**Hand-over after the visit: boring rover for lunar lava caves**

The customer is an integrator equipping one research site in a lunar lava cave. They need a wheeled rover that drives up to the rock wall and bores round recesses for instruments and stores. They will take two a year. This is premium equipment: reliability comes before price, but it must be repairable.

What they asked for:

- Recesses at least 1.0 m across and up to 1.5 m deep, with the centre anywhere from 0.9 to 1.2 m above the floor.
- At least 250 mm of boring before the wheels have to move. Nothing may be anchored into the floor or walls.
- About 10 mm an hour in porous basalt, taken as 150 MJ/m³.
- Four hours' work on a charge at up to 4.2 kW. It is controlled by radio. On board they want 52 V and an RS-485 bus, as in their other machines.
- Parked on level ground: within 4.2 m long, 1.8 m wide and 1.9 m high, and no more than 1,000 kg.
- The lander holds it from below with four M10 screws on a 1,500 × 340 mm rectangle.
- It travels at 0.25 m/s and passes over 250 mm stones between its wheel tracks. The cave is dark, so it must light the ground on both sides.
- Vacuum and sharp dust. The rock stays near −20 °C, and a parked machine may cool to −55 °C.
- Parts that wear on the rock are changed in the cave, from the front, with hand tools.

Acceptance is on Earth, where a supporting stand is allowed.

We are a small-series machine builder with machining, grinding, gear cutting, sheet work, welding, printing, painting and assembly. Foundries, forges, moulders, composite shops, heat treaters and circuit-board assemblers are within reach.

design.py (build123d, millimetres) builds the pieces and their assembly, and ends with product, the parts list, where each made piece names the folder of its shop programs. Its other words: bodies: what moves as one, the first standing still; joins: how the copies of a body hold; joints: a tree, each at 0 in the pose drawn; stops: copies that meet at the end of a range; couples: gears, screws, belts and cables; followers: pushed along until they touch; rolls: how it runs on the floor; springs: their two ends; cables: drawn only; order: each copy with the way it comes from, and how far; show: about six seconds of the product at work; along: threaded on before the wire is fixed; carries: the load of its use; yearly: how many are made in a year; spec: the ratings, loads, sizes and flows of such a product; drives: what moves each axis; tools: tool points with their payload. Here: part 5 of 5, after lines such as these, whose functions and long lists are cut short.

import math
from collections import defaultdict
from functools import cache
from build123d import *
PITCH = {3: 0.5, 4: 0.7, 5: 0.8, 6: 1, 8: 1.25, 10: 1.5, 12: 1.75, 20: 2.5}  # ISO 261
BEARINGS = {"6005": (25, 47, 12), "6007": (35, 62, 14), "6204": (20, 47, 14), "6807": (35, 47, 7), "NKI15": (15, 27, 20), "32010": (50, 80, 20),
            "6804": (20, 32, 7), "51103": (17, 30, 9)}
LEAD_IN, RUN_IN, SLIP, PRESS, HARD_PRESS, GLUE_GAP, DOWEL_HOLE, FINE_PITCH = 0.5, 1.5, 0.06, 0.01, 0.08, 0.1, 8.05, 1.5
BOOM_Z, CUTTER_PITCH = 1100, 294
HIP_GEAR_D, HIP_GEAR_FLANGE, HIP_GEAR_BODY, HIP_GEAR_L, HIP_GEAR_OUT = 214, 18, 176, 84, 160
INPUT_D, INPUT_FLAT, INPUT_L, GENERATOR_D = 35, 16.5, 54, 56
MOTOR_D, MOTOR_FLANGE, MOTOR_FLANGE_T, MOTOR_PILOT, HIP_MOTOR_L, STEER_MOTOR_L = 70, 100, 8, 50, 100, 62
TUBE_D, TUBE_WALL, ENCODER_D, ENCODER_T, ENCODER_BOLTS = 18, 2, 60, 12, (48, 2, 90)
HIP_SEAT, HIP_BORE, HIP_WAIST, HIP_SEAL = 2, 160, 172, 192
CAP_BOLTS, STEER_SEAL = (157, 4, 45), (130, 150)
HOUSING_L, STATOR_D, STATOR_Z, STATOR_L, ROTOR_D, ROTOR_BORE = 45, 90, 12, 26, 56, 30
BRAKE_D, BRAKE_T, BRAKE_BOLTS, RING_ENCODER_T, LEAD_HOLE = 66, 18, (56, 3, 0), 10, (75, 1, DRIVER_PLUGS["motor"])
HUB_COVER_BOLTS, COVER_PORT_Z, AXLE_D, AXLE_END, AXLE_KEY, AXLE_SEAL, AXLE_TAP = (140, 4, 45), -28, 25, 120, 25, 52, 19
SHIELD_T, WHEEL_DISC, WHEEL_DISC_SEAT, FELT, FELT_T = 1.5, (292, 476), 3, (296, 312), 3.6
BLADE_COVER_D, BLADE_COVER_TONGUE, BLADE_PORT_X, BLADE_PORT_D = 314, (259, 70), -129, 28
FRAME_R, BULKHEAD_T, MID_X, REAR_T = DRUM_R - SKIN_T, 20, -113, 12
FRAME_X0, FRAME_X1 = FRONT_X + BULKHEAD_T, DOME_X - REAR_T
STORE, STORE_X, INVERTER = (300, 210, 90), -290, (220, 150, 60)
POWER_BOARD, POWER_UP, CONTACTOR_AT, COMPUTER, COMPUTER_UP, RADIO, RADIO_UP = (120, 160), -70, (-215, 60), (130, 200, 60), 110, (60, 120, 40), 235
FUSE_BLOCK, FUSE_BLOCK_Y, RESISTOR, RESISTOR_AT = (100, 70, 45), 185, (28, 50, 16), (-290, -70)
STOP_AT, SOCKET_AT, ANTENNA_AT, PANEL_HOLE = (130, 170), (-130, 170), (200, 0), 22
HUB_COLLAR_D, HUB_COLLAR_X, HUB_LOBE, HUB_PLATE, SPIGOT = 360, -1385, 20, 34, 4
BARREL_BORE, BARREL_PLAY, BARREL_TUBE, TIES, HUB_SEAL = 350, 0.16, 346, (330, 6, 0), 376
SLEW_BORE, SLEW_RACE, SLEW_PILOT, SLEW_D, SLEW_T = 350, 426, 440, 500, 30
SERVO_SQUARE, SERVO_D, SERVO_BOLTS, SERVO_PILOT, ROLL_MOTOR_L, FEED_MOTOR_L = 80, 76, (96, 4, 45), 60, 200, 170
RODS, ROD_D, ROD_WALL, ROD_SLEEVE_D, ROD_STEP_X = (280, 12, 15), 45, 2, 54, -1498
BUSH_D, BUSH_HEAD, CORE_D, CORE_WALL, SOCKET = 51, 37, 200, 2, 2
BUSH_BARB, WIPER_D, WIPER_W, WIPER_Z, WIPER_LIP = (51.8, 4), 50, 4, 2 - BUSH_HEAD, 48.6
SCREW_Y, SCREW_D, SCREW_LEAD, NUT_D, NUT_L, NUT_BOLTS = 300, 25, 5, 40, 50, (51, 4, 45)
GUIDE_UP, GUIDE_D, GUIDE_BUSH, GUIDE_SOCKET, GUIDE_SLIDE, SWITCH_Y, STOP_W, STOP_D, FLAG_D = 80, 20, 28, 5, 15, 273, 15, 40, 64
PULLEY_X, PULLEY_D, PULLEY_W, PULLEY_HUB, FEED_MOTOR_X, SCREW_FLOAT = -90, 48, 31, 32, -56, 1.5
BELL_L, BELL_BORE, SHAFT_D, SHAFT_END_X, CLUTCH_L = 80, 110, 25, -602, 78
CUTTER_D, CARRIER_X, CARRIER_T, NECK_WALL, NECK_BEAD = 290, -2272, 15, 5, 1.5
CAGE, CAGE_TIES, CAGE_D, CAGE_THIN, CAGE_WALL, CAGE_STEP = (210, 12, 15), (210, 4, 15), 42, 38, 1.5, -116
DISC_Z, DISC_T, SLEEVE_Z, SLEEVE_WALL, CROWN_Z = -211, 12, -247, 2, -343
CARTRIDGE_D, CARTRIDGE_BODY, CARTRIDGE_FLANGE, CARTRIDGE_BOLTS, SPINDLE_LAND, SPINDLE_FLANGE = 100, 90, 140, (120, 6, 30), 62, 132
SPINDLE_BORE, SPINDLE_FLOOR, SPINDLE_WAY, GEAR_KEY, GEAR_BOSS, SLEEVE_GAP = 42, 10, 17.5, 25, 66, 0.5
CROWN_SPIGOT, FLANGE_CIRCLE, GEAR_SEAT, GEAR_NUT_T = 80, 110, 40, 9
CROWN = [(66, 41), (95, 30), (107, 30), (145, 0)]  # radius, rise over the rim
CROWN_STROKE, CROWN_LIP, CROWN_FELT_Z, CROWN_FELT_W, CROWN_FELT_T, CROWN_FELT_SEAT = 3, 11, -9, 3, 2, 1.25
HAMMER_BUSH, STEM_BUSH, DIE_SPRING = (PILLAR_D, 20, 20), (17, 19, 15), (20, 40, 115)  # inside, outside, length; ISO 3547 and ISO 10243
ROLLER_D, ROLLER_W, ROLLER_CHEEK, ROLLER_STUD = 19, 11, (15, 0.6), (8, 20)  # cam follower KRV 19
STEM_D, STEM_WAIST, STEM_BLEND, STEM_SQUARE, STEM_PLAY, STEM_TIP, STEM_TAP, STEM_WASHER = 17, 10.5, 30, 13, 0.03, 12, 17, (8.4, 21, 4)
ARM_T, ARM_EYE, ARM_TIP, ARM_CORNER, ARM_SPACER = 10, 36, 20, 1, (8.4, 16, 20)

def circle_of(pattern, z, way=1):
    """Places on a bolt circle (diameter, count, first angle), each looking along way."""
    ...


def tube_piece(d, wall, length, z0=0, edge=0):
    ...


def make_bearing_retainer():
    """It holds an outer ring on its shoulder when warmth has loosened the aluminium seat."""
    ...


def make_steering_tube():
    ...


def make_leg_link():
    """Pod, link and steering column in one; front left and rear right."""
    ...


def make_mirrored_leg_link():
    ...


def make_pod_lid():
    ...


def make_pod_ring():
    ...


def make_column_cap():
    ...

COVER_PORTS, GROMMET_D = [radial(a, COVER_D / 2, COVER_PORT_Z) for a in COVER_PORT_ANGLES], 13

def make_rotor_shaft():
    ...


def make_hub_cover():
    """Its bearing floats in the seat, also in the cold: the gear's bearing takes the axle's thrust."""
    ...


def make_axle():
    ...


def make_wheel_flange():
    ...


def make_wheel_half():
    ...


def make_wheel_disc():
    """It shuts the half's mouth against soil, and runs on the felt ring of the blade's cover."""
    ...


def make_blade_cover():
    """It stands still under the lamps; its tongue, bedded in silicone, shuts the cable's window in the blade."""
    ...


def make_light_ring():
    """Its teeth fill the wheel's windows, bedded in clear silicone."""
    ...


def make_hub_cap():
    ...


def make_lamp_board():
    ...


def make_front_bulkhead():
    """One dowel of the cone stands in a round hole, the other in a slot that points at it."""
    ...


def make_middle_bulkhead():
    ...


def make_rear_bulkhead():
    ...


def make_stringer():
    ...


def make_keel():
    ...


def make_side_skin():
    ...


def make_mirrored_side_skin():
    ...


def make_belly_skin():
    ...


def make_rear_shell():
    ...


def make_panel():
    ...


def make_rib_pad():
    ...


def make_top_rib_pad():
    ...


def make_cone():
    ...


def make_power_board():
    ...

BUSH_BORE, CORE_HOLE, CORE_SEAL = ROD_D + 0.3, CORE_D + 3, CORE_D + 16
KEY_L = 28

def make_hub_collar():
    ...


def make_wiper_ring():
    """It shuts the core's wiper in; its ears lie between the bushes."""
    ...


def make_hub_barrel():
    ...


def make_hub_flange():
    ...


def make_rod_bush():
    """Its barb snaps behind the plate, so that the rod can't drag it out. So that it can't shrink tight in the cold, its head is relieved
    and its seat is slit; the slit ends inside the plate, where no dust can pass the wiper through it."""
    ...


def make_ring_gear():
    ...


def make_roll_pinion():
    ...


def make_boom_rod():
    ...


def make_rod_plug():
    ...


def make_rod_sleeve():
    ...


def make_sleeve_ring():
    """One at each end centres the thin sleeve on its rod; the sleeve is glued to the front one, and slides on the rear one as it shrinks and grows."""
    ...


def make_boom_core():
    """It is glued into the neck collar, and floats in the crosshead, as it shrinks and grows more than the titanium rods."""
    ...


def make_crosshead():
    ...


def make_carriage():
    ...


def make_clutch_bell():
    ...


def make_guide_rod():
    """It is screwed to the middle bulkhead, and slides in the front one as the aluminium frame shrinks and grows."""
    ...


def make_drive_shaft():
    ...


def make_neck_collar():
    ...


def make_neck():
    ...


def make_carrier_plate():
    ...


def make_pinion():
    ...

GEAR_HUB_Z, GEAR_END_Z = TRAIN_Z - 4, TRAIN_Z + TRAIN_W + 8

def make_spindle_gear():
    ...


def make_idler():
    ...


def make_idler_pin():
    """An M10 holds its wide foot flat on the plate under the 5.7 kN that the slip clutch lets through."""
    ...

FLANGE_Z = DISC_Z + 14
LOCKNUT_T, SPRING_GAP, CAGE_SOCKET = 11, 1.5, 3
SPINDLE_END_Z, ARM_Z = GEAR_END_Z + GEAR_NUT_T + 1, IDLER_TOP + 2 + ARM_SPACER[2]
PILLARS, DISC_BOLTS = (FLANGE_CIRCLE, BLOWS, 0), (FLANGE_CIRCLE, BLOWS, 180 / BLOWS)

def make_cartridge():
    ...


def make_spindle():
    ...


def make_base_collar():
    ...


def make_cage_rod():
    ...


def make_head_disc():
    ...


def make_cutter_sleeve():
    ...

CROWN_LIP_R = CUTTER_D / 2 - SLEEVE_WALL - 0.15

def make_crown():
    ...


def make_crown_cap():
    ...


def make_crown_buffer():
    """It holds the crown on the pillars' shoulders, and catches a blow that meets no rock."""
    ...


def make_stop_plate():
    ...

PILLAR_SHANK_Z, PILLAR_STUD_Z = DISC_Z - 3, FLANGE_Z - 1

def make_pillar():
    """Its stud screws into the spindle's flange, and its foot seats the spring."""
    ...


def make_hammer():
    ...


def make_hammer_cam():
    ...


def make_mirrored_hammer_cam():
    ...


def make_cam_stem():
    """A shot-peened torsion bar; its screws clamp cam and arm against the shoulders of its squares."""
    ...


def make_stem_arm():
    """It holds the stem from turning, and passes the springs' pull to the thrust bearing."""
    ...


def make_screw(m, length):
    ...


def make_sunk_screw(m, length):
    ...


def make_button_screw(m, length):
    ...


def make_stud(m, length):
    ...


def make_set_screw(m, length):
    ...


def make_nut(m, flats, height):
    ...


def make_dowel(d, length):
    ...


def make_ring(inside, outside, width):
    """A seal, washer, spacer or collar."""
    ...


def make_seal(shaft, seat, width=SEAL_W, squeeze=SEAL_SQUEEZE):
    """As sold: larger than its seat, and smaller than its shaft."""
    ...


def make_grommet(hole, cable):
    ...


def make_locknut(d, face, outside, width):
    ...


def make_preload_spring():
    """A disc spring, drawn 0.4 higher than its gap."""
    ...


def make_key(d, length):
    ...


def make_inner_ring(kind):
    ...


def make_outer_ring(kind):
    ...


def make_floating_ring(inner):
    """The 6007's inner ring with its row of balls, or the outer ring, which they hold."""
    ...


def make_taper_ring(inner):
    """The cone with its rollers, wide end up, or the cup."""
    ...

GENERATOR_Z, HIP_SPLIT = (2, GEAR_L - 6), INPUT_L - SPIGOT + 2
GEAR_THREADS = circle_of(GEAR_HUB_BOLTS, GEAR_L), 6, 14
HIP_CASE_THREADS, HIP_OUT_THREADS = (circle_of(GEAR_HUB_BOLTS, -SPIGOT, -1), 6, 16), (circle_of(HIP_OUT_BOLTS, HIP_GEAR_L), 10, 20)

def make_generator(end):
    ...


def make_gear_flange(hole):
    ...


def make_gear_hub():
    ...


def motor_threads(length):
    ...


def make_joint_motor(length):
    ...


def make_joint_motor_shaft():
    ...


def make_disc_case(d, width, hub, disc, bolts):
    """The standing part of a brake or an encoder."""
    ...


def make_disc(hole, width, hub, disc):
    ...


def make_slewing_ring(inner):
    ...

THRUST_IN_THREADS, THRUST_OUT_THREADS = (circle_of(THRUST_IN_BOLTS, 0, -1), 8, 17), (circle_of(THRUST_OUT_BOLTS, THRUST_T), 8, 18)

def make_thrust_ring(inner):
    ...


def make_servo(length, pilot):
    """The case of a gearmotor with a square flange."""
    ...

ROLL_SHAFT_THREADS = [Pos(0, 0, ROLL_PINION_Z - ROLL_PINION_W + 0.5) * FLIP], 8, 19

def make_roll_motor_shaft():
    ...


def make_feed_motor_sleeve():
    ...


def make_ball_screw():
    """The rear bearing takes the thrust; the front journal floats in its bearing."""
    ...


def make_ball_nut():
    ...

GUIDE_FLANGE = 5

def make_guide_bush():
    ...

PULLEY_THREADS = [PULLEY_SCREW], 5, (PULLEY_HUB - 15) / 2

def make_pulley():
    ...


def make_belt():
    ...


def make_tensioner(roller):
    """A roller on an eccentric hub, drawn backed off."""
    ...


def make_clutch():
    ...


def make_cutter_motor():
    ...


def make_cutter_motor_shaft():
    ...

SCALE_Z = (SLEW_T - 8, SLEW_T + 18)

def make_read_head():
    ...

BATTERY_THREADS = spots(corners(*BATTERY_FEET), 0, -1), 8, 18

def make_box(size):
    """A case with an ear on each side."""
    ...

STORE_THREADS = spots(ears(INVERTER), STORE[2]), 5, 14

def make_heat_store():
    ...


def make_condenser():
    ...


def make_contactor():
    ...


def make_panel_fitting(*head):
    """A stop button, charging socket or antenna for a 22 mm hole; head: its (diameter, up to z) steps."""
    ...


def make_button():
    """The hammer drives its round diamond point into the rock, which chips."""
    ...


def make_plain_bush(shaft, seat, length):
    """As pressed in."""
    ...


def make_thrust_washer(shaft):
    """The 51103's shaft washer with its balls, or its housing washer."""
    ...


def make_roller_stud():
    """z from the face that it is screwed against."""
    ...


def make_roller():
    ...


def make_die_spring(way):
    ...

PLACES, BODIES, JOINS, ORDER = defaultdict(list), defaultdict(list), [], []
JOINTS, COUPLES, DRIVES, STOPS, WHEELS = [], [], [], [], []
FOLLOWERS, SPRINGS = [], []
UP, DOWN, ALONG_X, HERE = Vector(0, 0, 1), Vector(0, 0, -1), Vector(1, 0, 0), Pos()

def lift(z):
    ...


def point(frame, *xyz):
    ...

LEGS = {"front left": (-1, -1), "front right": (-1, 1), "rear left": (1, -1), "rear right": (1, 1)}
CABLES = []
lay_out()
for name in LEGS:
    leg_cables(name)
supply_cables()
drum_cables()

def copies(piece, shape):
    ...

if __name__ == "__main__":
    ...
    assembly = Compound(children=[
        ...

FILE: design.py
        *copies("Bearing retainer", make_bearing_retainer()),  # Bearing retainer
        *copies("Rotor shaft", make_rotor_shaft()),  # Rotor shaft
        *copies("Wheel stator", make_ring(ROTOR_D + 1, STATOR_D, STATOR_L)),  # Wheel stator
        *copies("Wheel rotor", make_ring(INPUT_D + GLUE_GAP, ROTOR_D, STATOR_L)),  # Wheel rotor
        *copies("Wheel brake", make_disc_case(BRAKE_D, BRAKE_T, 41, 49, BRAKE_BOLTS)),  # Wheel brake
        *copies("Wheel brake disc", make_disc(INPUT_D, BRAKE_T, 41, 49)),  # Wheel brake disc
        *copies("Wheel encoder", make_disc_case(BRAKE_D, RING_ENCODER_T, 41, 49, BRAKE_BOLTS)),  # Wheel encoder
        *copies("Wheel encoder disc", make_disc(INPUT_D, RING_ENCODER_T, 41, 49)),  # Wheel encoder disc
        *copies("Hub cover", make_hub_cover()),  # Hub cover
        *copies("Bearing 6007 inner ring", make_floating_ring(True)),  # Bearing 6007 inner ring
        *copies("Bearing 6007 outer ring", make_floating_ring(False)),  # Bearing 6007 outer ring
        *copies("Axle seal", make_seal(BEARINGS["6007"][0], AXLE_SEAL)),  # Axle seal
        *copies("Grommet", make_grommet(GROMMET_D, 8)),  # Grommet
        *copies("Small grommet", make_grommet(GROMMET_D, 4)),  # Small grommet
        *copies("Axle", make_axle()),  # Axle
        *copies("Wheel gear flange", make_gear_flange(INPUT_D + 2)),  # Wheel gear flange
        *copies("Wheel gear hub", make_gear_hub()),  # Wheel gear hub
        *copies("Wheel gear generator", make_generator(GENERATOR_Z[1])),  # Wheel gear generator
        *copies("Blade cover", make_blade_cover()),  # Blade cover
        *copies("Blade grommet", make_grommet(BLADE_PORT_D, BLADE_PORT_D - 4)),  # Blade grommet
        *copies("Wheel felt", make_ring(*FELT, FELT_T)),  # Wheel felt
        *copies("Lamp board", make_lamp_board()),  # Lamp board
        *copies("Key 8x25", make_key(AXLE_D, AXLE_KEY)),  # Key 8x25
        *copies("Wheel flange", make_wheel_flange()),  # Wheel flange
        *copies("End washer", make_ring(9, 32, 3)),  # End washer
        *copies("Wheel half", make_wheel_half()),  # Wheel half
        *copies("Light ring", make_light_ring()),  # Light ring
        *copies("Wheel disc", make_wheel_disc()),  # Wheel disc
        *copies("Hub cap", make_hub_cap()),  # Hub cap
        *copies("Steering gear flange", make_gear_flange(TUBE_D + GLUE_GAP)),  # Steering gear flange
        *copies("Steering gear hub", make_gear_hub()),  # Steering gear hub
        *copies("Steering gear generator", make_generator(GENERATOR_Z[1])),  # Steering gear generator
        *copies("Steering tube", make_steering_tube()),  # Steering tube
        *copies("Steering seal", make_seal(*STEER_SEAL)),  # Steering seal
        *copies("Leg link", make_leg_link()),  # Leg link
        *copies("Steering motor", make_joint_motor(STEER_MOTOR_L)),  # Steering motor
        *copies("Steering motor shaft", make_joint_motor_shaft()),  # Steering motor shaft
        *copies("Column cap", make_column_cap()),  # Column cap
        *copies("Hip seal", make_seal(HIP_GEAR_BODY, HIP_SEAL)),  # Hip seal
        *copies("Pod lid", make_pod_lid()),  # Pod lid
        *copies("Pod ring", make_pod_ring()),  # Pod ring
        *copies("Mirrored leg link", make_mirrored_leg_link()),  # Mirrored leg link
        *copies("Belly skin", make_belly_skin()),  # Belly skin
        *copies("Keel", make_keel()),  # Keel
        *copies("Front bulkhead", make_front_bulkhead()),  # Front bulkhead
        *copies("Bearing 6204 inner ring", make_inner_ring("6204")),  # Bearing 6204 inner ring
        *copies("Bearing 6204 outer ring", make_outer_ring("6204")),  # Bearing 6204 outer ring
        *copies("Slewing ring outer", make_slewing_ring(inner=False)),  # Slewing ring outer
        *copies("Slewing ring inner", make_slewing_ring(inner=True)),  # Slewing ring inner
        *copies("Hub collar", make_hub_collar()),  # Hub collar
        *copies("Rod bush", make_rod_bush()),  # Rod bush
        *copies("Rod wiper", make_seal(ROD_D, WIPER_D, WIPER_W, squeeze=0.3)),  # Rod wiper
        *copies("Core wiper", make_seal(CORE_D, CORE_SEAL)),  # Core wiper
        *copies("Wiper ring", make_wiper_ring()),  # Wiper ring
        *copies("Hub barrel", make_hub_barrel()),  # Hub barrel
        *copies("Hub flange", make_hub_flange()),  # Hub flange
        *copies("Nut M8", make_nut(8, 13, 6.8)),  # Nut M8
        *copies("Ring gear", make_ring_gear()),  # Ring gear
        *copies("Roll scale", make_ring(SLEW_BORE - 6, SLEW_BORE - GLUE_GAP, SCALE_Z[1] - SCALE_Z[0])),  # Roll scale
        *copies("Roll read head", make_read_head()),  # Roll read head
        *copies("Roll motor", make_servo(ROLL_MOTOR_L, 5)),  # Roll motor
        *copies("Roll motor shaft", make_roll_motor_shaft()),  # Roll motor shaft
        *copies("Roll pinion", make_roll_pinion()),  # Roll pinion
        *copies("Heat store", make_heat_store()),  # Heat store
        *copies("Inverter", make_box(INVERTER)),  # Inverter
        *copies("Crosshead", make_crosshead()),  # Crosshead
        *copies("Thrust bearing inner", make_thrust_ring(inner=True)),  # Thrust bearing inner
        *copies("Thrust bearing outer", make_thrust_ring(inner=False)),  # Thrust bearing outer
        *copies("Boom core", make_boom_core()),  # Boom core
        *copies("Boom rod", make_boom_rod()),  # Boom rod
        *copies("Rod plug", make_rod_plug()),  # Rod plug
        *copies("Carriage", make_carriage()),  # Carriage
        *copies("Guide bush", make_guide_bush()),  # Guide bush
        *copies("Limit switch", make_stud(8, NUT_L + GUIDE_FLANGE - 2)),  # Limit switch
        *copies("Guide rod", make_guide_rod()),  # Guide rod
        *copies("Flag collar", make_ring(GUIDE_D, FLAG_D, STOP_W)),  # Flag collar
        *copies("Stop collar", make_ring(GUIDE_D, STOP_D, STOP_W)),  # Stop collar
        *copies("Ball screw", make_ball_screw()),  # Ball screw
        *copies("Ball nut", make_ball_nut()),  # Ball nut
        *copies("Cutter motor", make_cutter_motor()),  # Cutter motor
        *copies("Cutter motor shaft", make_cutter_motor_shaft()),  # Cutter motor shaft
        *copies("Slip clutch", make_clutch()),  # Slip clutch
        *copies("Drive shaft", make_drive_shaft()),  # Drive shaft
        *copies("Key 8x28", make_key(SHAFT_D, KEY_L)),  # Key 8x28
        *copies("Clutch bell", make_clutch_bell()),  # Clutch bell
        *copies("Stringer", make_stringer()),  # Stringer
        *copies("Cone", make_cone()),  # Cone
        *copies("Hub seal", make_seal(HUB_COLLAR_D, HUB_SEAL)),  # Hub seal
        *copies("Dowel", make_dowel(8, 20)),  # Dowel
        *copies("Middle bulkhead", make_middle_bulkhead()),  # Middle bulkhead
        *copies("Screw locknut", make_locknut(20, 26, 32, 6)),  # Screw locknut
        *copies("Pulley", make_pulley()),  # Pulley
        *copies("Toothed belt", make_belt()),  # Toothed belt
        *copies("Belt tensioner", make_tensioner(roller=False)),  # Belt tensioner
        *copies("Belt roller", make_tensioner(roller=True)),  # Belt roller
        *copies("Motor spacer", make_ring(6.4, 10, FEED_MOTOR_X - MID_X - BULKHEAD_T)),  # Motor spacer
        *copies("Feed motor", make_servo(FEED_MOTOR_L, 0)),  # Feed motor

        *copies("Feed motor sleeve", make_feed_motor_sleeve()),  # Feed motor sleeve
        *copies("Rear bulkhead", make_rear_bulkhead()),  # Rear bulkhead
        *copies("Contactor", make_contactor()),  # Contactor
        *copies("Power board", make_power_board()),  # Power board
        *copies("Computer", make_box(COMPUTER)),  # Computer
        *copies("Radio and inertial unit", make_box(RADIO)),  # Radio and inertial unit
        *copies("Precharge resistor", make_box(RESISTOR)),  # Precharge resistor
        *copies("Live fuse block", make_box(FUSE_BLOCK)),  # Live fuse block
        *copies("Motor fuse block", make_box(FUSE_BLOCK)),  # Motor fuse block
        *copies("Sleeve ring", make_sleeve_ring()),  # Sleeve ring
        *copies("Rod sleeve", make_rod_sleeve()),  # Rod sleeve
        *copies("Neck collar", make_neck_collar()),  # Neck collar
        *copies("Bearing 6005 inner ring", make_inner_ring("6005")),  # Bearing 6005 inner ring
        *copies("Bearing 6005 outer ring", make_outer_ring("6005")),  # Bearing 6005 outer ring
        *copies("Pinion", make_pinion()),  # Pinion
        *copies("Neck", make_neck()),  # Neck
        *copies("Carrier plate", make_carrier_plate()),  # Carrier plate
        *copies("Cartridge", make_cartridge()),  # Cartridge
        *copies("Bearing 32010 inner ring", make_taper_ring(inner=True)),  # Bearing 32010 inner ring
        *copies("Bearing 32010 outer ring", make_taper_ring(inner=False)),  # Bearing 32010 outer ring
        *copies("Spindle seal", make_seal(SPINDLE_LAND, BEARINGS["32010"][1])),  # Spindle seal
        *copies("Spindle", make_spindle()),  # Spindle
        *copies("Preload spring", make_preload_spring()),  # Preload spring
        *copies("Locknut", make_locknut(50, 59, 70, LOCKNUT_T)),  # Locknut
        *copies("Key 12x25", make_key(GEAR_SEAT, GEAR_KEY)),  # Key 12x25
        *copies("Spindle gear", make_spindle_gear()),  # Spindle gear
        *copies("Gear locknut", make_locknut(GEAR_SEAT, 50, 58, GEAR_NUT_T)),  # Gear locknut
        *copies("Bearing 6804 inner ring", make_inner_ring("6804")),  # Bearing 6804 inner ring
        *copies("Bearing 6804 outer ring", make_outer_ring("6804")),  # Bearing 6804 outer ring
        *copies("Bearing 51103 inner ring", make_thrust_washer(shaft=True)),  # Bearing 51103 inner ring
        *copies("Bearing 51103 outer ring", make_thrust_washer(shaft=False)),  # Bearing 51103 outer ring
        *copies("Stem bush", make_plain_bush(*STEM_BUSH)),  # Stem bush
        *copies("Cam stem", make_cam_stem()),  # Cam stem
        *copies("Stem arm", make_stem_arm()),  # Stem arm
        *copies("Stem washer", make_ring(*STEM_WASHER)),  # Stem washer
        *copies("Arm spacer", make_ring(*ARM_SPACER)),  # Arm spacer
        *copies("Idler pin", make_idler_pin()),  # Idler pin
        *copies("Idler", make_idler()),  # Idler
        *copies("Bearing NKI15 inner ring", make_inner_ring("NKI15")),  # Bearing NKI15 inner ring
        *copies("Bearing NKI15 outer ring", make_outer_ring("NKI15")),  # Bearing NKI15 outer ring
        *copies("Idler washer", make_ring(8.4, 32, 2)),  # Idler washer
        *copies("Nut M6", make_nut(6, 10, 5.2)),  # Nut M6
        *copies("Head disc", make_head_disc()),  # Head disc
        *copies("Cage rod", make_cage_rod()),  # Cage rod
        *copies("Base collar", make_base_collar()),  # Base collar
        *copies("Pillar", make_pillar()),  # Pillar
        *copies("Outer hammer spring", make_die_spring(1)),  # Outer hammer spring
        *copies("Inner hammer spring", make_die_spring(-1)),  # Inner hammer spring
        *copies("Hammer", make_hammer()),  # Hammer
        *copies("Hammer bush", make_plain_bush(*HAMMER_BUSH)),  # Hammer bush
        *copies("Roller stud", make_roller_stud()),  # Roller stud
        *copies("Roller", make_roller()),  # Roller
        *copies("Hammer cam", make_hammer_cam()),  # Hammer cam
        *copies("Mirrored hammer cam", make_mirrored_hammer_cam()),  # Mirrored hammer cam
        *copies("Cutter sleeve", make_cutter_sleeve()),  # Cutter sleeve
        *copies("Crown", make_crown()),  # Crown
        *copies("Carbide button", make_button()),  # Carbide button
        *copies("Crown felt", tube_piece(2 * (CROWN_LIP_R - CROWN_FELT_SEAT + CROWN_FELT_T), CROWN_FELT_T, CROWN_FELT_W)),  # Crown felt
        *copies("Crown buffer", make_crown_buffer()),  # Crown buffer
        *copies("Stop plate", make_stop_plate()),  # Stop plate
        *copies("Crown cap", make_crown_cap()),  # Crown cap
        *copies("Side skin", make_side_skin()),  # Side skin
        *copies("Mirrored side skin", make_mirrored_side_skin()),  # Mirrored side skin
        *copies("Condenser", make_condenser()),  # Condenser
        *copies("Rear shell", make_rear_shell()),  # Rear shell
        *copies("Stop button", make_panel_fitting((30, 8), (14, 16), (40, 28))),  # Stop button
        *copies("Panel nut", make_nut(PANEL_HOLE, 27, 4)),  # Panel nut
        *copies("Charging socket", make_panel_fitting((30, 8), (26, 16))),  # Charging socket
        *copies("Antenna", make_panel_fitting((80, 10), (70, 14))),  # Antenna
        *copies("Panel", make_panel()),  # Panel
        *copies("Top rib pad", make_top_rib_pad()),  # Top rib pad
        *copies("Rib pad", make_rib_pad()),  # Rib pad
        *copies("Button screw M4x8", make_button_screw(4, 8)),  # Button screw M4x8
        *copies("Button screw M4x10", make_button_screw(4, 10)),  # Button screw M4x10
        *copies("Button screw M4x12", make_button_screw(4, 12)),  # Button screw M4x12
        *copies("Button screw M8x20", make_button_screw(8, 20)),  # Button screw M8x20
        *copies("Screw M3x10", make_screw(3, 10)),  # Screw M3x10
        *copies("Screw M3x12", make_screw(3, 12)),  # Screw M3x12
        *copies("Screw M3x20", make_screw(3, 20)),  # Screw M3x20
        *copies("Screw M3x35", make_screw(3, 35)),  # Screw M3x35
        *copies("Screw M4x30", make_screw(4, 30)),  # Screw M4x30
        *copies("Screw M5x16", make_screw(5, 16)),  # Screw M5x16
        *copies("Screw M6x20", make_screw(6, 20)),  # Screw M6x20
        *copies("Screw M6x25", make_screw(6, 25)),  # Screw M6x25
        *copies("Screw M6x30", make_screw(6, 30)),  # Screw M6x30
        *copies("Screw M6x45", make_screw(6, 45)),  # Screw M6x45
        *copies("Screw M6x60", make_screw(6, 60)),  # Screw M6x60
        *copies("Screw M6x65", make_screw(6, 65)),  # Screw M6x65
        *copies("Screw M6x80", make_screw(6, 80)),  # Screw M6x80
        *copies("Screw M8x20", make_screw(8, 20)),  # Screw M8x20
        *copies("Screw M8x25", make_screw(8, 25)),  # Screw M8x25
        *copies("Screw M8x30", make_screw(8, 30)),  # Screw M8x30
        *copies("Screw M8x35", make_screw(8, 35)),  # Screw M8x35
        *copies("Screw M8x40", make_screw(8, 40)),  # Screw M8x40
        *copies("Screw M8x130", make_screw(8, 130)),  # Screw M8x130
        *copies("Screw M10x25", make_screw(10, 25)),  # Screw M10x25
        *copies("Screw M10x30", make_screw(10, 30)),  # Screw M10x30
        *copies("Screw M10x40", make_screw(10, 40)),  # Screw M10x40
        *copies("Screw M10x45", make_screw(10, 45)),  # Screw M10x45
        *copies("Screw M10x70", make_screw(10, 70)),  # Screw M10x70
        *copies("Screw M10x190", make_screw(10, 190)),  # Screw M10x190
        *copies("Screw M12x30", make_screw(12, 30)),  # Screw M12x30
        *copies("Screw M12x35", make_screw(12, 35)),  # Screw M12x35
        *copies("Set screw M5x8", make_set_screw(5, 8)),  # Set screw M5x8
        *copies("Set screw M6x10", make_set_screw(6, 10)),  # Set screw M6x10
        *copies("Sunk screw M3x12", make_sunk_screw(3, 12)),  # Sunk screw M3x12
        *copies("Sunk screw M5x40", make_sunk_screw(5, 40)),  # Sunk screw M5x40
        *copies("Sunk screw M8x20", make_sunk_screw(8, 20)),  # Sunk screw M8x20
        *copies("Sunk screw M8x25", make_sunk_screw(8, 25)),  # Sunk screw M8x25
        *copies("Tie rod M6x215", make_stud(6, 215)),  # Tie rod M6x215
        *copies("Tie rod M8x380", make_stud(8, 380)),  # Tie rod M8x380
    ])

BLACK, DARK, BRIGHT, STEEL = "#17181a paint", "#303236 paint", "aluminium", "blackened steel"
AL, SHEET_AL, CAST_AL, TITANIUM = "aluminium 6061-T6", "aluminium 5052-H32", "aluminium A356", "titanium grade 2"
SHAFT_STEEL, GEAR_STEEL = "alloy steel 42CrMo4", "case-hardening steel 16MnCr5"
MADE = [
    (AL, BLACK, "Chassis side, Column cap, Hip housing, Neck collar, Hub collar, Carrier plate"),
    (AL, BRIGHT, "Cross wall, Hip tube, Steering tube, Motor housing, Hub cover, Front bulkhead, Middle bulkhead, Rear bulkhead, Stringer, Keel, "
                 "Hub barrel, Hub flange, Crosshead, Carriage, Clutch bell, Stop plate, Battery bracket, Sleeve ring"),
    (AL, "#303236 anodised aluminium", "Rod sleeve, Cage rod, Head disc"),
    (AL, "#17181a anodised aluminium", "Boom core, Cartridge, Base collar"),
    (SHEET_AL, BLACK, "Belly, Deck, Nose cover, Tail cover, Nose band, Nose bezel, Hub cap, Side skin, Mirrored side skin, Belly skin, Rear shell, "
                      "Wheel disc, Blade cover, Wiper ring"),
    ("aluminium 7075-T6", BRIGHT, "Wheel flange"),
    (SHEET_AL, DARK, "Pod lid"),
    (CAST_AL, BLACK, "Saddle, Leg link, Mirrored leg link, Knuckle, Wheel half, Panel, Cone, Neck"),  # the foundry ages them to T6
    (TITANIUM, "#303236 anodised titanium", "Boom rod, Rod plug, Crown cap"),
    (TITANIUM, BLACK, "Cutter sleeve"),
    ("stainless steel 304", "stainless steel", "Pod ring, Bearing retainer"),
    (SHAFT_STEEL, STEEL, "Rotor shaft, Axle, Spindle, Idler pin, Ring gear, Roll pinion"),
    (GEAR_STEEL, "steel", "Pinion, Spindle gear, Idler"),
    ("wear steel 450 HB", STEEL, "Crown"),
    ("hardened shaft steel", "steel", "Guide rod, Drive shaft"),
    ("PTFE", "#2a2a2a plastic", "Rod bush"),  # carbon-filled
    ("acrylic", "#dce6ff plastic", "Light ring"),
    ("PA12", BLACK, "Rib pad, Top rib pad"),
    ("FR4", "green", "Driver board, Lamp board, Power board"),
    (SHAFT_STEEL, "steel", "Pillar"),
    (GEAR_STEEL, "steel", "Hammer cam, Mirrored hammer cam"),
    ("wear steel 450 HB", STEEL, "Hammer"),
    (SHAFT_STEEL, STEEL, "Stem arm"),
    ("silicone", "black rubber", "Crown buffer"),
    (SHAFT_STEEL, "steel", "Cam stem"),  # waist and blends are shot-peened after grinding
]


def threads(places, m, depth, pitch=None, male=False):
    return [{"male": male, "d": m, "pitch": pitch or PITCH[m], "from": point(place, 0, 0, 0), "to": point(place, 0, 0, -depth)} for place in places]


def unit(name, material, finish, **parts):
    """The parts of one bought unit: grams, or (grams, threads)."""
    return {part.replace("_", " "): {"bought": name, "material": material, "finish": finish, **({"grams": v[0], "threads": v[1]} if isinstance(v, tuple) else {"grams": v})}
            for part, v in parts.items()}


def seal(piece, size, grams):
    return {piece: {"bought": f"rotary seal with labyrinth, felt ring and PTFE lip, {size}", "material": "felt", "finish": "#55524c plastic", "grams": grams}}


STANDARD = {"Screw": "ISO4762", "Sunk screw": "ISO10642", "Button screw": "ISO7380", "Set screw": "ISO4026", "Tie rod": "ROD", "Nut": "ISO4032"}
BOUGHT = {
    **{piece: {"bought": f"{STANDARD[kind]} {size}", "finish": STEEL} for piece in PLACES for kind, _, size in [piece.rpartition(" ")] if kind in STANDARD},
    **{f"Bearing {kind} {ring} ring": {"bought": f"BEARING {kind}"} for kind in ("6005", "6204") for ring in ("inner", "outer")},
    **unit("ball bearing 6007, 35 x 62 x 14", "steel", "steel", Bearing_6007_inner_ring=55, Bearing_6007_outer_ring=100),
    **unit("ball bearing 6807 C4, 35 x 47 x 7", "steel", "steel", Bearing_6807_inner_ring=11, Bearing_6807_outer_ring=18),  # clearance for its seat to shrink in the cold
    **unit("tapered roller bearing 32010 X, 50 x 80 x 20", "steel", "steel", Bearing_32010_inner_ring=125, Bearing_32010_outer_ring=245),
    **unit("needle roller bearing NKI 15/20, 15 x 27 x 20", "steel", "steel", Bearing_NKI15_inner_ring=15, Bearing_NKI15_outer_ring=34),
    "Preload spring": {"bought": "disc spring 50.2 x 58 x 1.25, free height 1.9", "material": "spring steel", "finish": STEEL, "flexible": True},
    "Dowel": {"bought": "ISO2338 8x20"},
    **{f"Key {size}": {"bought": f"parallel key DIN 6885 A {size}", "material": "steel", "finish": "steel"} for size in ("8x25", "8x28", "12x25")},
    **unit("end washer 9 x 32 x 3", "steel", STEEL, End_washer=17), **unit("heavy washer DIN 7349, 8.4 x 21 x 4", "steel", STEEL, Stem_washer=9),
    **unit("hardened end washer 8.4 x 32 x 2", "steel", "steel", Idler_washer=12),
    **unit("spacer 3.2 x 6 x 6", "aluminium", BRIGHT, Board_spacer=0.3), **unit("spacer 6.4 x 10 x 37", "steel", "steel", Motor_spacer=13),
    **unit("bearing locknut KM 10, M50 x 1.5, self-locking", "steel", STEEL, Locknut=(150, threads([lift(LOCKNUT_T)], 50, LOCKNUT_T, 1.5))),
    **unit("bearing locknut KM 8, M40 x 1.5, self-locking", "steel", STEEL, Gear_locknut=(85, threads([lift(GEAR_NUT_T)], GEAR_SEAT, GEAR_NUT_T, 1.5))),
    **unit("bearing locknut KM 4, M20 x 1, self-locking", "steel", STEEL, Screw_locknut=(19, threads([lift(6)], 20, 6, 1))),
    **unit("felt ring 296 x 312 x 3.6, PTFE-faced", "felt", "#55524c plastic", Wheel_felt=10),
    **seal("Hip seal", "176 x 192 x 8", 90), **seal("Steering seal", "130 x 150 x 8", 80), **seal("Axle seal", "35 x 52 x 8", 20),
    **seal("Spindle seal", "62 x 80 x 8", 40), **seal("Hub seal", "360 x 376 x 8", 190), **seal("Core wiper", "200 x 216 x 8", 100),
    **unit("felt rod wiper 45 x 50 x 4", "felt", "#2a2a2a plastic", Rod_wiper=1), **unit("curved window 290 x 40 x 2", "glass", "clear", Camera_window=52),
    **unit("strain wave reducer size 50, 120:1, hollow, with crossed-roller bearing", "steel", "steel",
           Hip_gear_case=(4900, threads(*HIP_CASE_THREADS)), Hip_gear_output=(3200, threads(*HIP_OUT_THREADS)), Hip_gear_generator=600),
    **unit("strain wave reducer size 32, 160:1, rated 178 Nm, peak 484 Nm, with cable seat and crossed-roller bearing", "steel", "steel",
           Steering_gear_flange=1400, Steering_gear_hub=(1100, threads(*GEAR_THREADS)), Steering_gear_generator=400),
    **unit("strain wave reducer size 32, 160:1, hollow, sealed, with crossed-roller bearing and two input bearings", "steel", "steel",
           Wheel_gear_flange=1400, Wheel_gear_hub=(1100, threads(*GEAR_THREADS)), Wheel_gear_generator=400),
    **unit("hollow-shaft brushless gear motor 48 V 120 W, planetary 81:1, with power-off brake and Hall sensors", "steel", DARK,
           Hip_motor=(1800, threads(*motor_threads(HIP_MOTOR_L))), Hip_motor_shaft=350),
    **unit("hollow-shaft brushless gear motor 48 V 120 W, planetary 9:1, with power-off brake and Hall sensors", "steel", DARK,
           Steering_motor=(1100, threads(*motor_threads(STEER_MOTOR_L))), Steering_motor_shaft=350),
    **unit("absolute encoder 19 bit, 18 mm hollow shaft", "aluminium", "blue paint", Joint_encoder=60, Joint_encoder_disc=15),
    **unit("frameless brushless motor 90 x 26, 48 V 250 W, with Hall sensors", "steel", "copper", Wheel_stator=620, Wheel_rotor=240),
    **unit("spring-applied brake 2 Nm, 48 V 8 W", "steel", STEEL, Wheel_brake=260, Wheel_brake_disc=40),
    **unit("ring encoder 17 bit, 35 mm bore", "aluminium", "blue paint", Wheel_encoder=45, Wheel_encoder_disc=20),
    **unit("crossed-roller slewing bearing 350 x 500 x 30", "steel", "steel", Slewing_ring_inner=9000, Slewing_ring_outer=10500),
    **unit("crossed-roller thrust bearing 70 x 166 x 24", "steel", "steel",
           Thrust_bearing_inner=(1300, threads(*THRUST_IN_THREADS)), Thrust_bearing_outer=(1600, threads(*THRUST_OUT_THREADS))),
    **unit("brushless gear motor 48 V 150 W, planetary 100:1, with power-off brake and Hall sensors", "steel", DARK, Roll_motor=3300, Roll_motor_shaft=(300, threads(*ROLL_SHAFT_THREADS))),
    **unit("brushless gear motor 48 V 100 W, planetary 4:1, hollow output, with power-off brake, Hall sensors and absolute multi-turn encoder", "steel", DARK, Feed_motor=2700, Feed_motor_sleeve=130),
    **unit("brushless gear motor 48 V 3 kW, planetary 10:1, with encoder and cooling jacket", "steel", DARK, Cutter_motor=17000, Cutter_motor_shaft=700),
    **unit("slip clutch 120 Nm with keyed clamp hubs 25 and 32", "steel", STEEL, Slip_clutch=1900),
    **unit("ball screw 25 x 5 with flange nut, ends machined", "steel", "steel",
           Ball_screw=(3400, threads([lift(PULLEY_X - FRAME_X0)], 20, PULLEY_X - MID_X - BEARINGS["6204"][2], 1, male=True)), Ball_nut=420),
    **unit("flanged linear plain bush 20 x 28 x 55", "bronze", "bronze", Guide_bush=150),
    **unit("shaft clamp collar 20 x 40 x 15", "steel", STEEL, Stop_collar=105), **unit("shaft clamp collar 20 x 64 x 15", "steel", STEEL, Flag_collar=330),
    **unit("inductive limit switch M8, range 3 mm, 10 to 60 V", "steel", "steel", Limit_switch=(20, threads([HERE], 8, NUT_L + GUIDE_FLANGE - 2, male=True))),  # M8 x 1
    **unit("toothed belt pulley HTD 5M, 30 teeth", "aluminium", BRIGHT, Pulley=(120, threads(*PULLEY_THREADS))),
    **unit("toothed belt HTD 1350-5M-15", "rubber", "black rubber", Toothed_belt=80),
    **unit("belt tensioner with eccentric hub, roller 47 x 19", "steel", "steel", Belt_tensioner=150, Belt_roller=110),
    **unit("absolute magnetic scale ring 350", "steel", "steel", Roll_scale=650), **unit("absolute encoder read head", "aluminium", "blue paint", Roll_read_head=150),
    "Carbide button": {"bought": "ground tungsten carbide percussion button 6 x 12.5 with a 90 degree polycrystalline diamond point, R 1.5", "material": "carbide", "finish": "#303236 paint"},
    **unit("die spring ISO 10243 blue, 40 x 20, free length 115, 71.8 N/mm", "spring steel", "blue paint", Outer_hammer_spring=370),
    **unit("die spring ISO 10243 green, 40 x 20, free length 115, 39.6 N/mm", "spring steel", "green paint", Inner_hammer_spring=280),
    **unit("needle cam follower KRV 19, 19 x 11, stud M8", "steel", "steel", Roller_stud=(17, threads([lift(ROLLER_STUD[1])], 8, 10, male=True)), Roller=14),
    **unit("ball bearing 6804, 20 x 32 x 7", "steel", "steel", Bearing_6804_inner_ring=7, Bearing_6804_outer_ring=11),
    **unit("thrust ball bearing 51103, 17 x 30 x 9", "steel", "steel", Bearing_51103_inner_ring=16, Bearing_51103_outer_ring=9),
    **unit("PTFE-lined plain bush 18 x 20 x 20", "bronze", "bronze", Hammer_bush=9), **unit("PTFE-lined plain bush 17 x 19 x 15", "bronze", "bronze", Stem_bush=6),
    **unit("spacer 8.4 x 16 x 20", "steel", "steel", Arm_spacer=23), **unit("felt strip 3 x 2, PTFE-faced", "felt", "#55524c plastic", Crown_felt=2),
    **unit("lithium-ion battery module 14S, 51.8 V 10 kWh, in multilayer insulation on glass-fibre feet, with protection, isolator, 100 A fuse, thermistors and 60 W heater",
           "aluminium", "#3d5a80 paint", Battery_module=(67500, threads(*BATTERY_THREADS))),
    **unit("wax heat store 1 MJ, melting at 70 C, with loop heat pipe 800 W", "aluminium", BRIGHT, Heat_store=(8500, threads(*STORE_THREADS))),
    **unit("heat pipe condenser plate 855 x 57 x 6, curved, 130 W", "aluminium", BRIGHT, Condenser=450),
    **unit("motor inverter 48 V 120 A, with RS-485 and enable input", "aluminium", DARK, Inverter=2500),
    **unit("contactor 200 A, coil 48 V 3 W", "plastic", "black plastic", Contactor=430),
    **unit("wirewound resistor 15 ohm 50 W, aluminium case", "aluminium", BRIGHT, Precharge_resistor=50),
    **unit("covered fuse block 80 V with 7.5 A and 40 A fuses", "plastic", "black plastic", Live_fuse_block=300),
    **unit("covered fuse block 80 V with 30 A, 60 A and 125 A fuses", "plastic", "black plastic", Motor_fuse_block=350),
    **unit("patch antenna 2.4 GHz, 80 x 14, on a 22 mm stud with coaxial socket", "plastic", "black plastic", Antenna=(120, threads([HERE], PANEL_HOLE, 14, 1, male=True))),
    **unit("computer 48 V 40 W, with 12 V watchdog output and RS-485", "aluminium", DARK, Computer=1800),
    **unit("radio and inertial unit 48 V 10 W", "aluminium", DARK, Radio_and_inertial_unit=400),
    **unit("stereo camera and lidar unit 48 V 15 W", "aluminium", BLACK, Camera_unit=1900),
    **unit("junction box with four 20 A fuses and keyed sockets, 48 V 60 A and RS-485", "aluminium", DARK, Junction_box=700),
    **unit("emergency stop button 22 mm, two break contacts", "plastic", "red plastic", Stop_button=(60, threads([HERE], PANEL_HOLE, 14, 1, male=True))),
    **unit("charging socket 22 mm, 60 V 40 A, with fuse and blocking diode", "plastic", "black plastic", Charging_socket=(50, threads([HERE], PANEL_HOLE, 14, 1, male=True))),
    **unit("cable grommet 13 for 8 mm cable", "silicone", "black rubber", Grommet=1), **unit("cable grommet 13 for 4 mm cable", "silicone", "black rubber", Small_grommet=1.5),
    **unit("cable grommet 12 for 8 mm cable", "silicone", "black rubber", Knuckle_grommet=0.9), **unit("cable grommet 28 x 24", "silicone", "black rubber", Blade_grommet=2.5),
    **unit("cable grommet 30 x 25", "silicone", "black rubber", Hip_grommet=3), **unit("cable grommet 60 x 54", "silicone", "black rubber", Trunk_grommet=8),
    **unit("panel nut M22 x 1", "brass", "brass", Panel_nut=(8, threads([lift(4)], PANEL_HOLE, 4, 1))),
}
PIECES = {piece: {"folder": piece.lower().replace(" ", "_"), "material": material, "finish": finish} for material, finish, names in MADE for piece in names.split(", ")}
PIECES["Spindle"]["threads"] = [*threads([lift(GEAR_HUB_Z)], 50, GEAR_HUB_Z - CARRIER_T, 1.5, male=True), *threads([lift(SPINDLE_END_Z)], GEAR_SEAT, GEAR_NUT_T + 2, 1.5, male=True),
                                *threads(circle_of(PILLARS, FLANGE_Z), 10, FLANGE_Z - DISC_Z)]
PIECES["Pillar"]["threads"] = threads([lift(PILLAR_STUD_Z)], 10, PILLAR_STUD_Z - DISC_Z, male=True)
PIECES["Hub collar"]["threads"] = threads(circle_of(TIES, HUB_PLATE), 8, 20)
PIECES["Head disc"]["threads"] = threads(circle_of(CAGE_TIES, DISC_Z - CAGE_SOCKET), 6, DISC_T - CAGE_SOCKET)

product = {
    "name": "Lunar lava-cave boring rover",
    "yearly": 2,
    "pieces": {**PIECES, **BOUGHT},
    "bodies": dict(BODIES),
    "joins": JOINS,  # every screw and nut is also set with thread locker
    "joints": JOINTS,
    "stops": STOPS,
    "couples": COUPLES,
    "followers": FOLLOWERS,
    "springs": SPRINGS,
    # The drives are rated for lunar gravity: on Earth the body rests on a stand or cradle, bolted to the four M10 hard points in its belly.
    # Balance: the centre of mass lies 250 mm behind the front axle at full feed.
    #   On slopes, and with the hips far down and the front wheels turned out, the computer, from joint encoders and inertial unit, refuses a move that would leave less than 100 mm.
    # Boring: the wheels hold 0.7 of the lunar weight, which is the feed's rating; its peak only draws a stuck head back.
    #   The feed only keeps the crowns on the rock. The hammers chip it, with 6 blows a second of 58 J in the outer cutters and 27 J in the inner:
    #   the head advances about 13 mm an hour in porous basalt, and half that in dense. The cutters run forward only, and slowly until all four crowns bear.
    "drives": DRIVES,
    "rolls": {"along": [-1, 0, 0], "wheels": WHEELS},
    "tools": [{"on": "Carrier plate-1", "at": [CARRIER_X + CROWN_Z - CROWN[0][1], 0, BOOM_Z], "payload_kg": 0}],
    "order": ORDER,
    # Rails: two 14S modules in parallel, 47.6 to 58.8 V, each with its own isolator, heater and 100 A fuse. Every thinner lead is fused where it starts.
    #   Live fuse block: 40 A to the charging socket, 7.5 A to the power board's standing rail (5 A) for computer, radio, camera, stop button and contactor coils.
    #   Motor rail, behind two contactors in series that the stop button or the computer's watchdog drops. The second closes 0.6 s late,
    #     when the 15 ohm resistor across it has charged the drivers. Motor fuse block:
    #     125 A to the inverter (cutter motor and its encoder, one screened cable in a loop),
    #     60 A to the junction box, and there 20 A to each leg; 30 A to the power board, and there 20 A to the four drivers in the drum.
    # RS-485 runs from the computer over the power board to the radio, the inverter (with the watchdog line as its enable), the junction box and the drum's drivers.
    #   The radio has a coaxial lead to the antenna on the rear shell.
    # Each leg: one bus cable (48 V, 10 A and 22 A peak, on four contacts a pole, and RS-485) from the hip's driver through the hollow hip to the steering's
    #   driver, and through the hollow steering axis and the blade to the wheel's driver. A driver (6 A, 12 A peak)
    #   has one lead to its motor, brake and Hall sensors, and one to the joint's encoder; the wheel's also feeds the lamps, through a 0.25 A fuse.
    #   Leads are threaded with their contacts crimped on, which then click into the plugs' housings.
    # Drum: three drivers for the roll motors and the read head, one for the feed motor, its absolute encoder and the two limit switches.
    # All brakes close when the motor rail drops. Each power cable holds both its leads
    # There is no air to cool with: the 630 W that inverter and cutter motor lose go through the wax store to six condensers in the black side skins,
    #   which radiate them at 70 C to rock at -20 C; the wax takes the peaks.
    "cables": CABLES,
    "show": [
        {"light": True, "move": {"roll": 500}, "seconds": 1},
        {"move": {leg + " steering": -15 * sx for leg, (sx, _) in LEGS.items()}, "seconds": 0.6},
        {"move": {leg + " steering": 0 for leg in LEGS}, "seconds": 0.5},
        {"move": {leg + " hip": -12 * sx * sy for leg, (sx, sy) in LEGS.items()}, "seconds": 0.8},
        {"move": {"feed": 220, "carrier roll": 180, "cutter shaft": 1800}, "seconds": 2.4, "steady": True},
        {"move": {"feed": 0, **{leg + " hip": 0 for leg in LEGS}}, "seconds": 0.9},
    ],
    "carries": [{"on": [f"Crown-{k}" for k in range(1, 5)], "newtons": 1000, "way": [1, 0, 0]}],
    "spec": {"grams": 900000, "size": [3770, 1590, 1686], "volts": 52, "watts": 4200, "run_hours": 4},
}
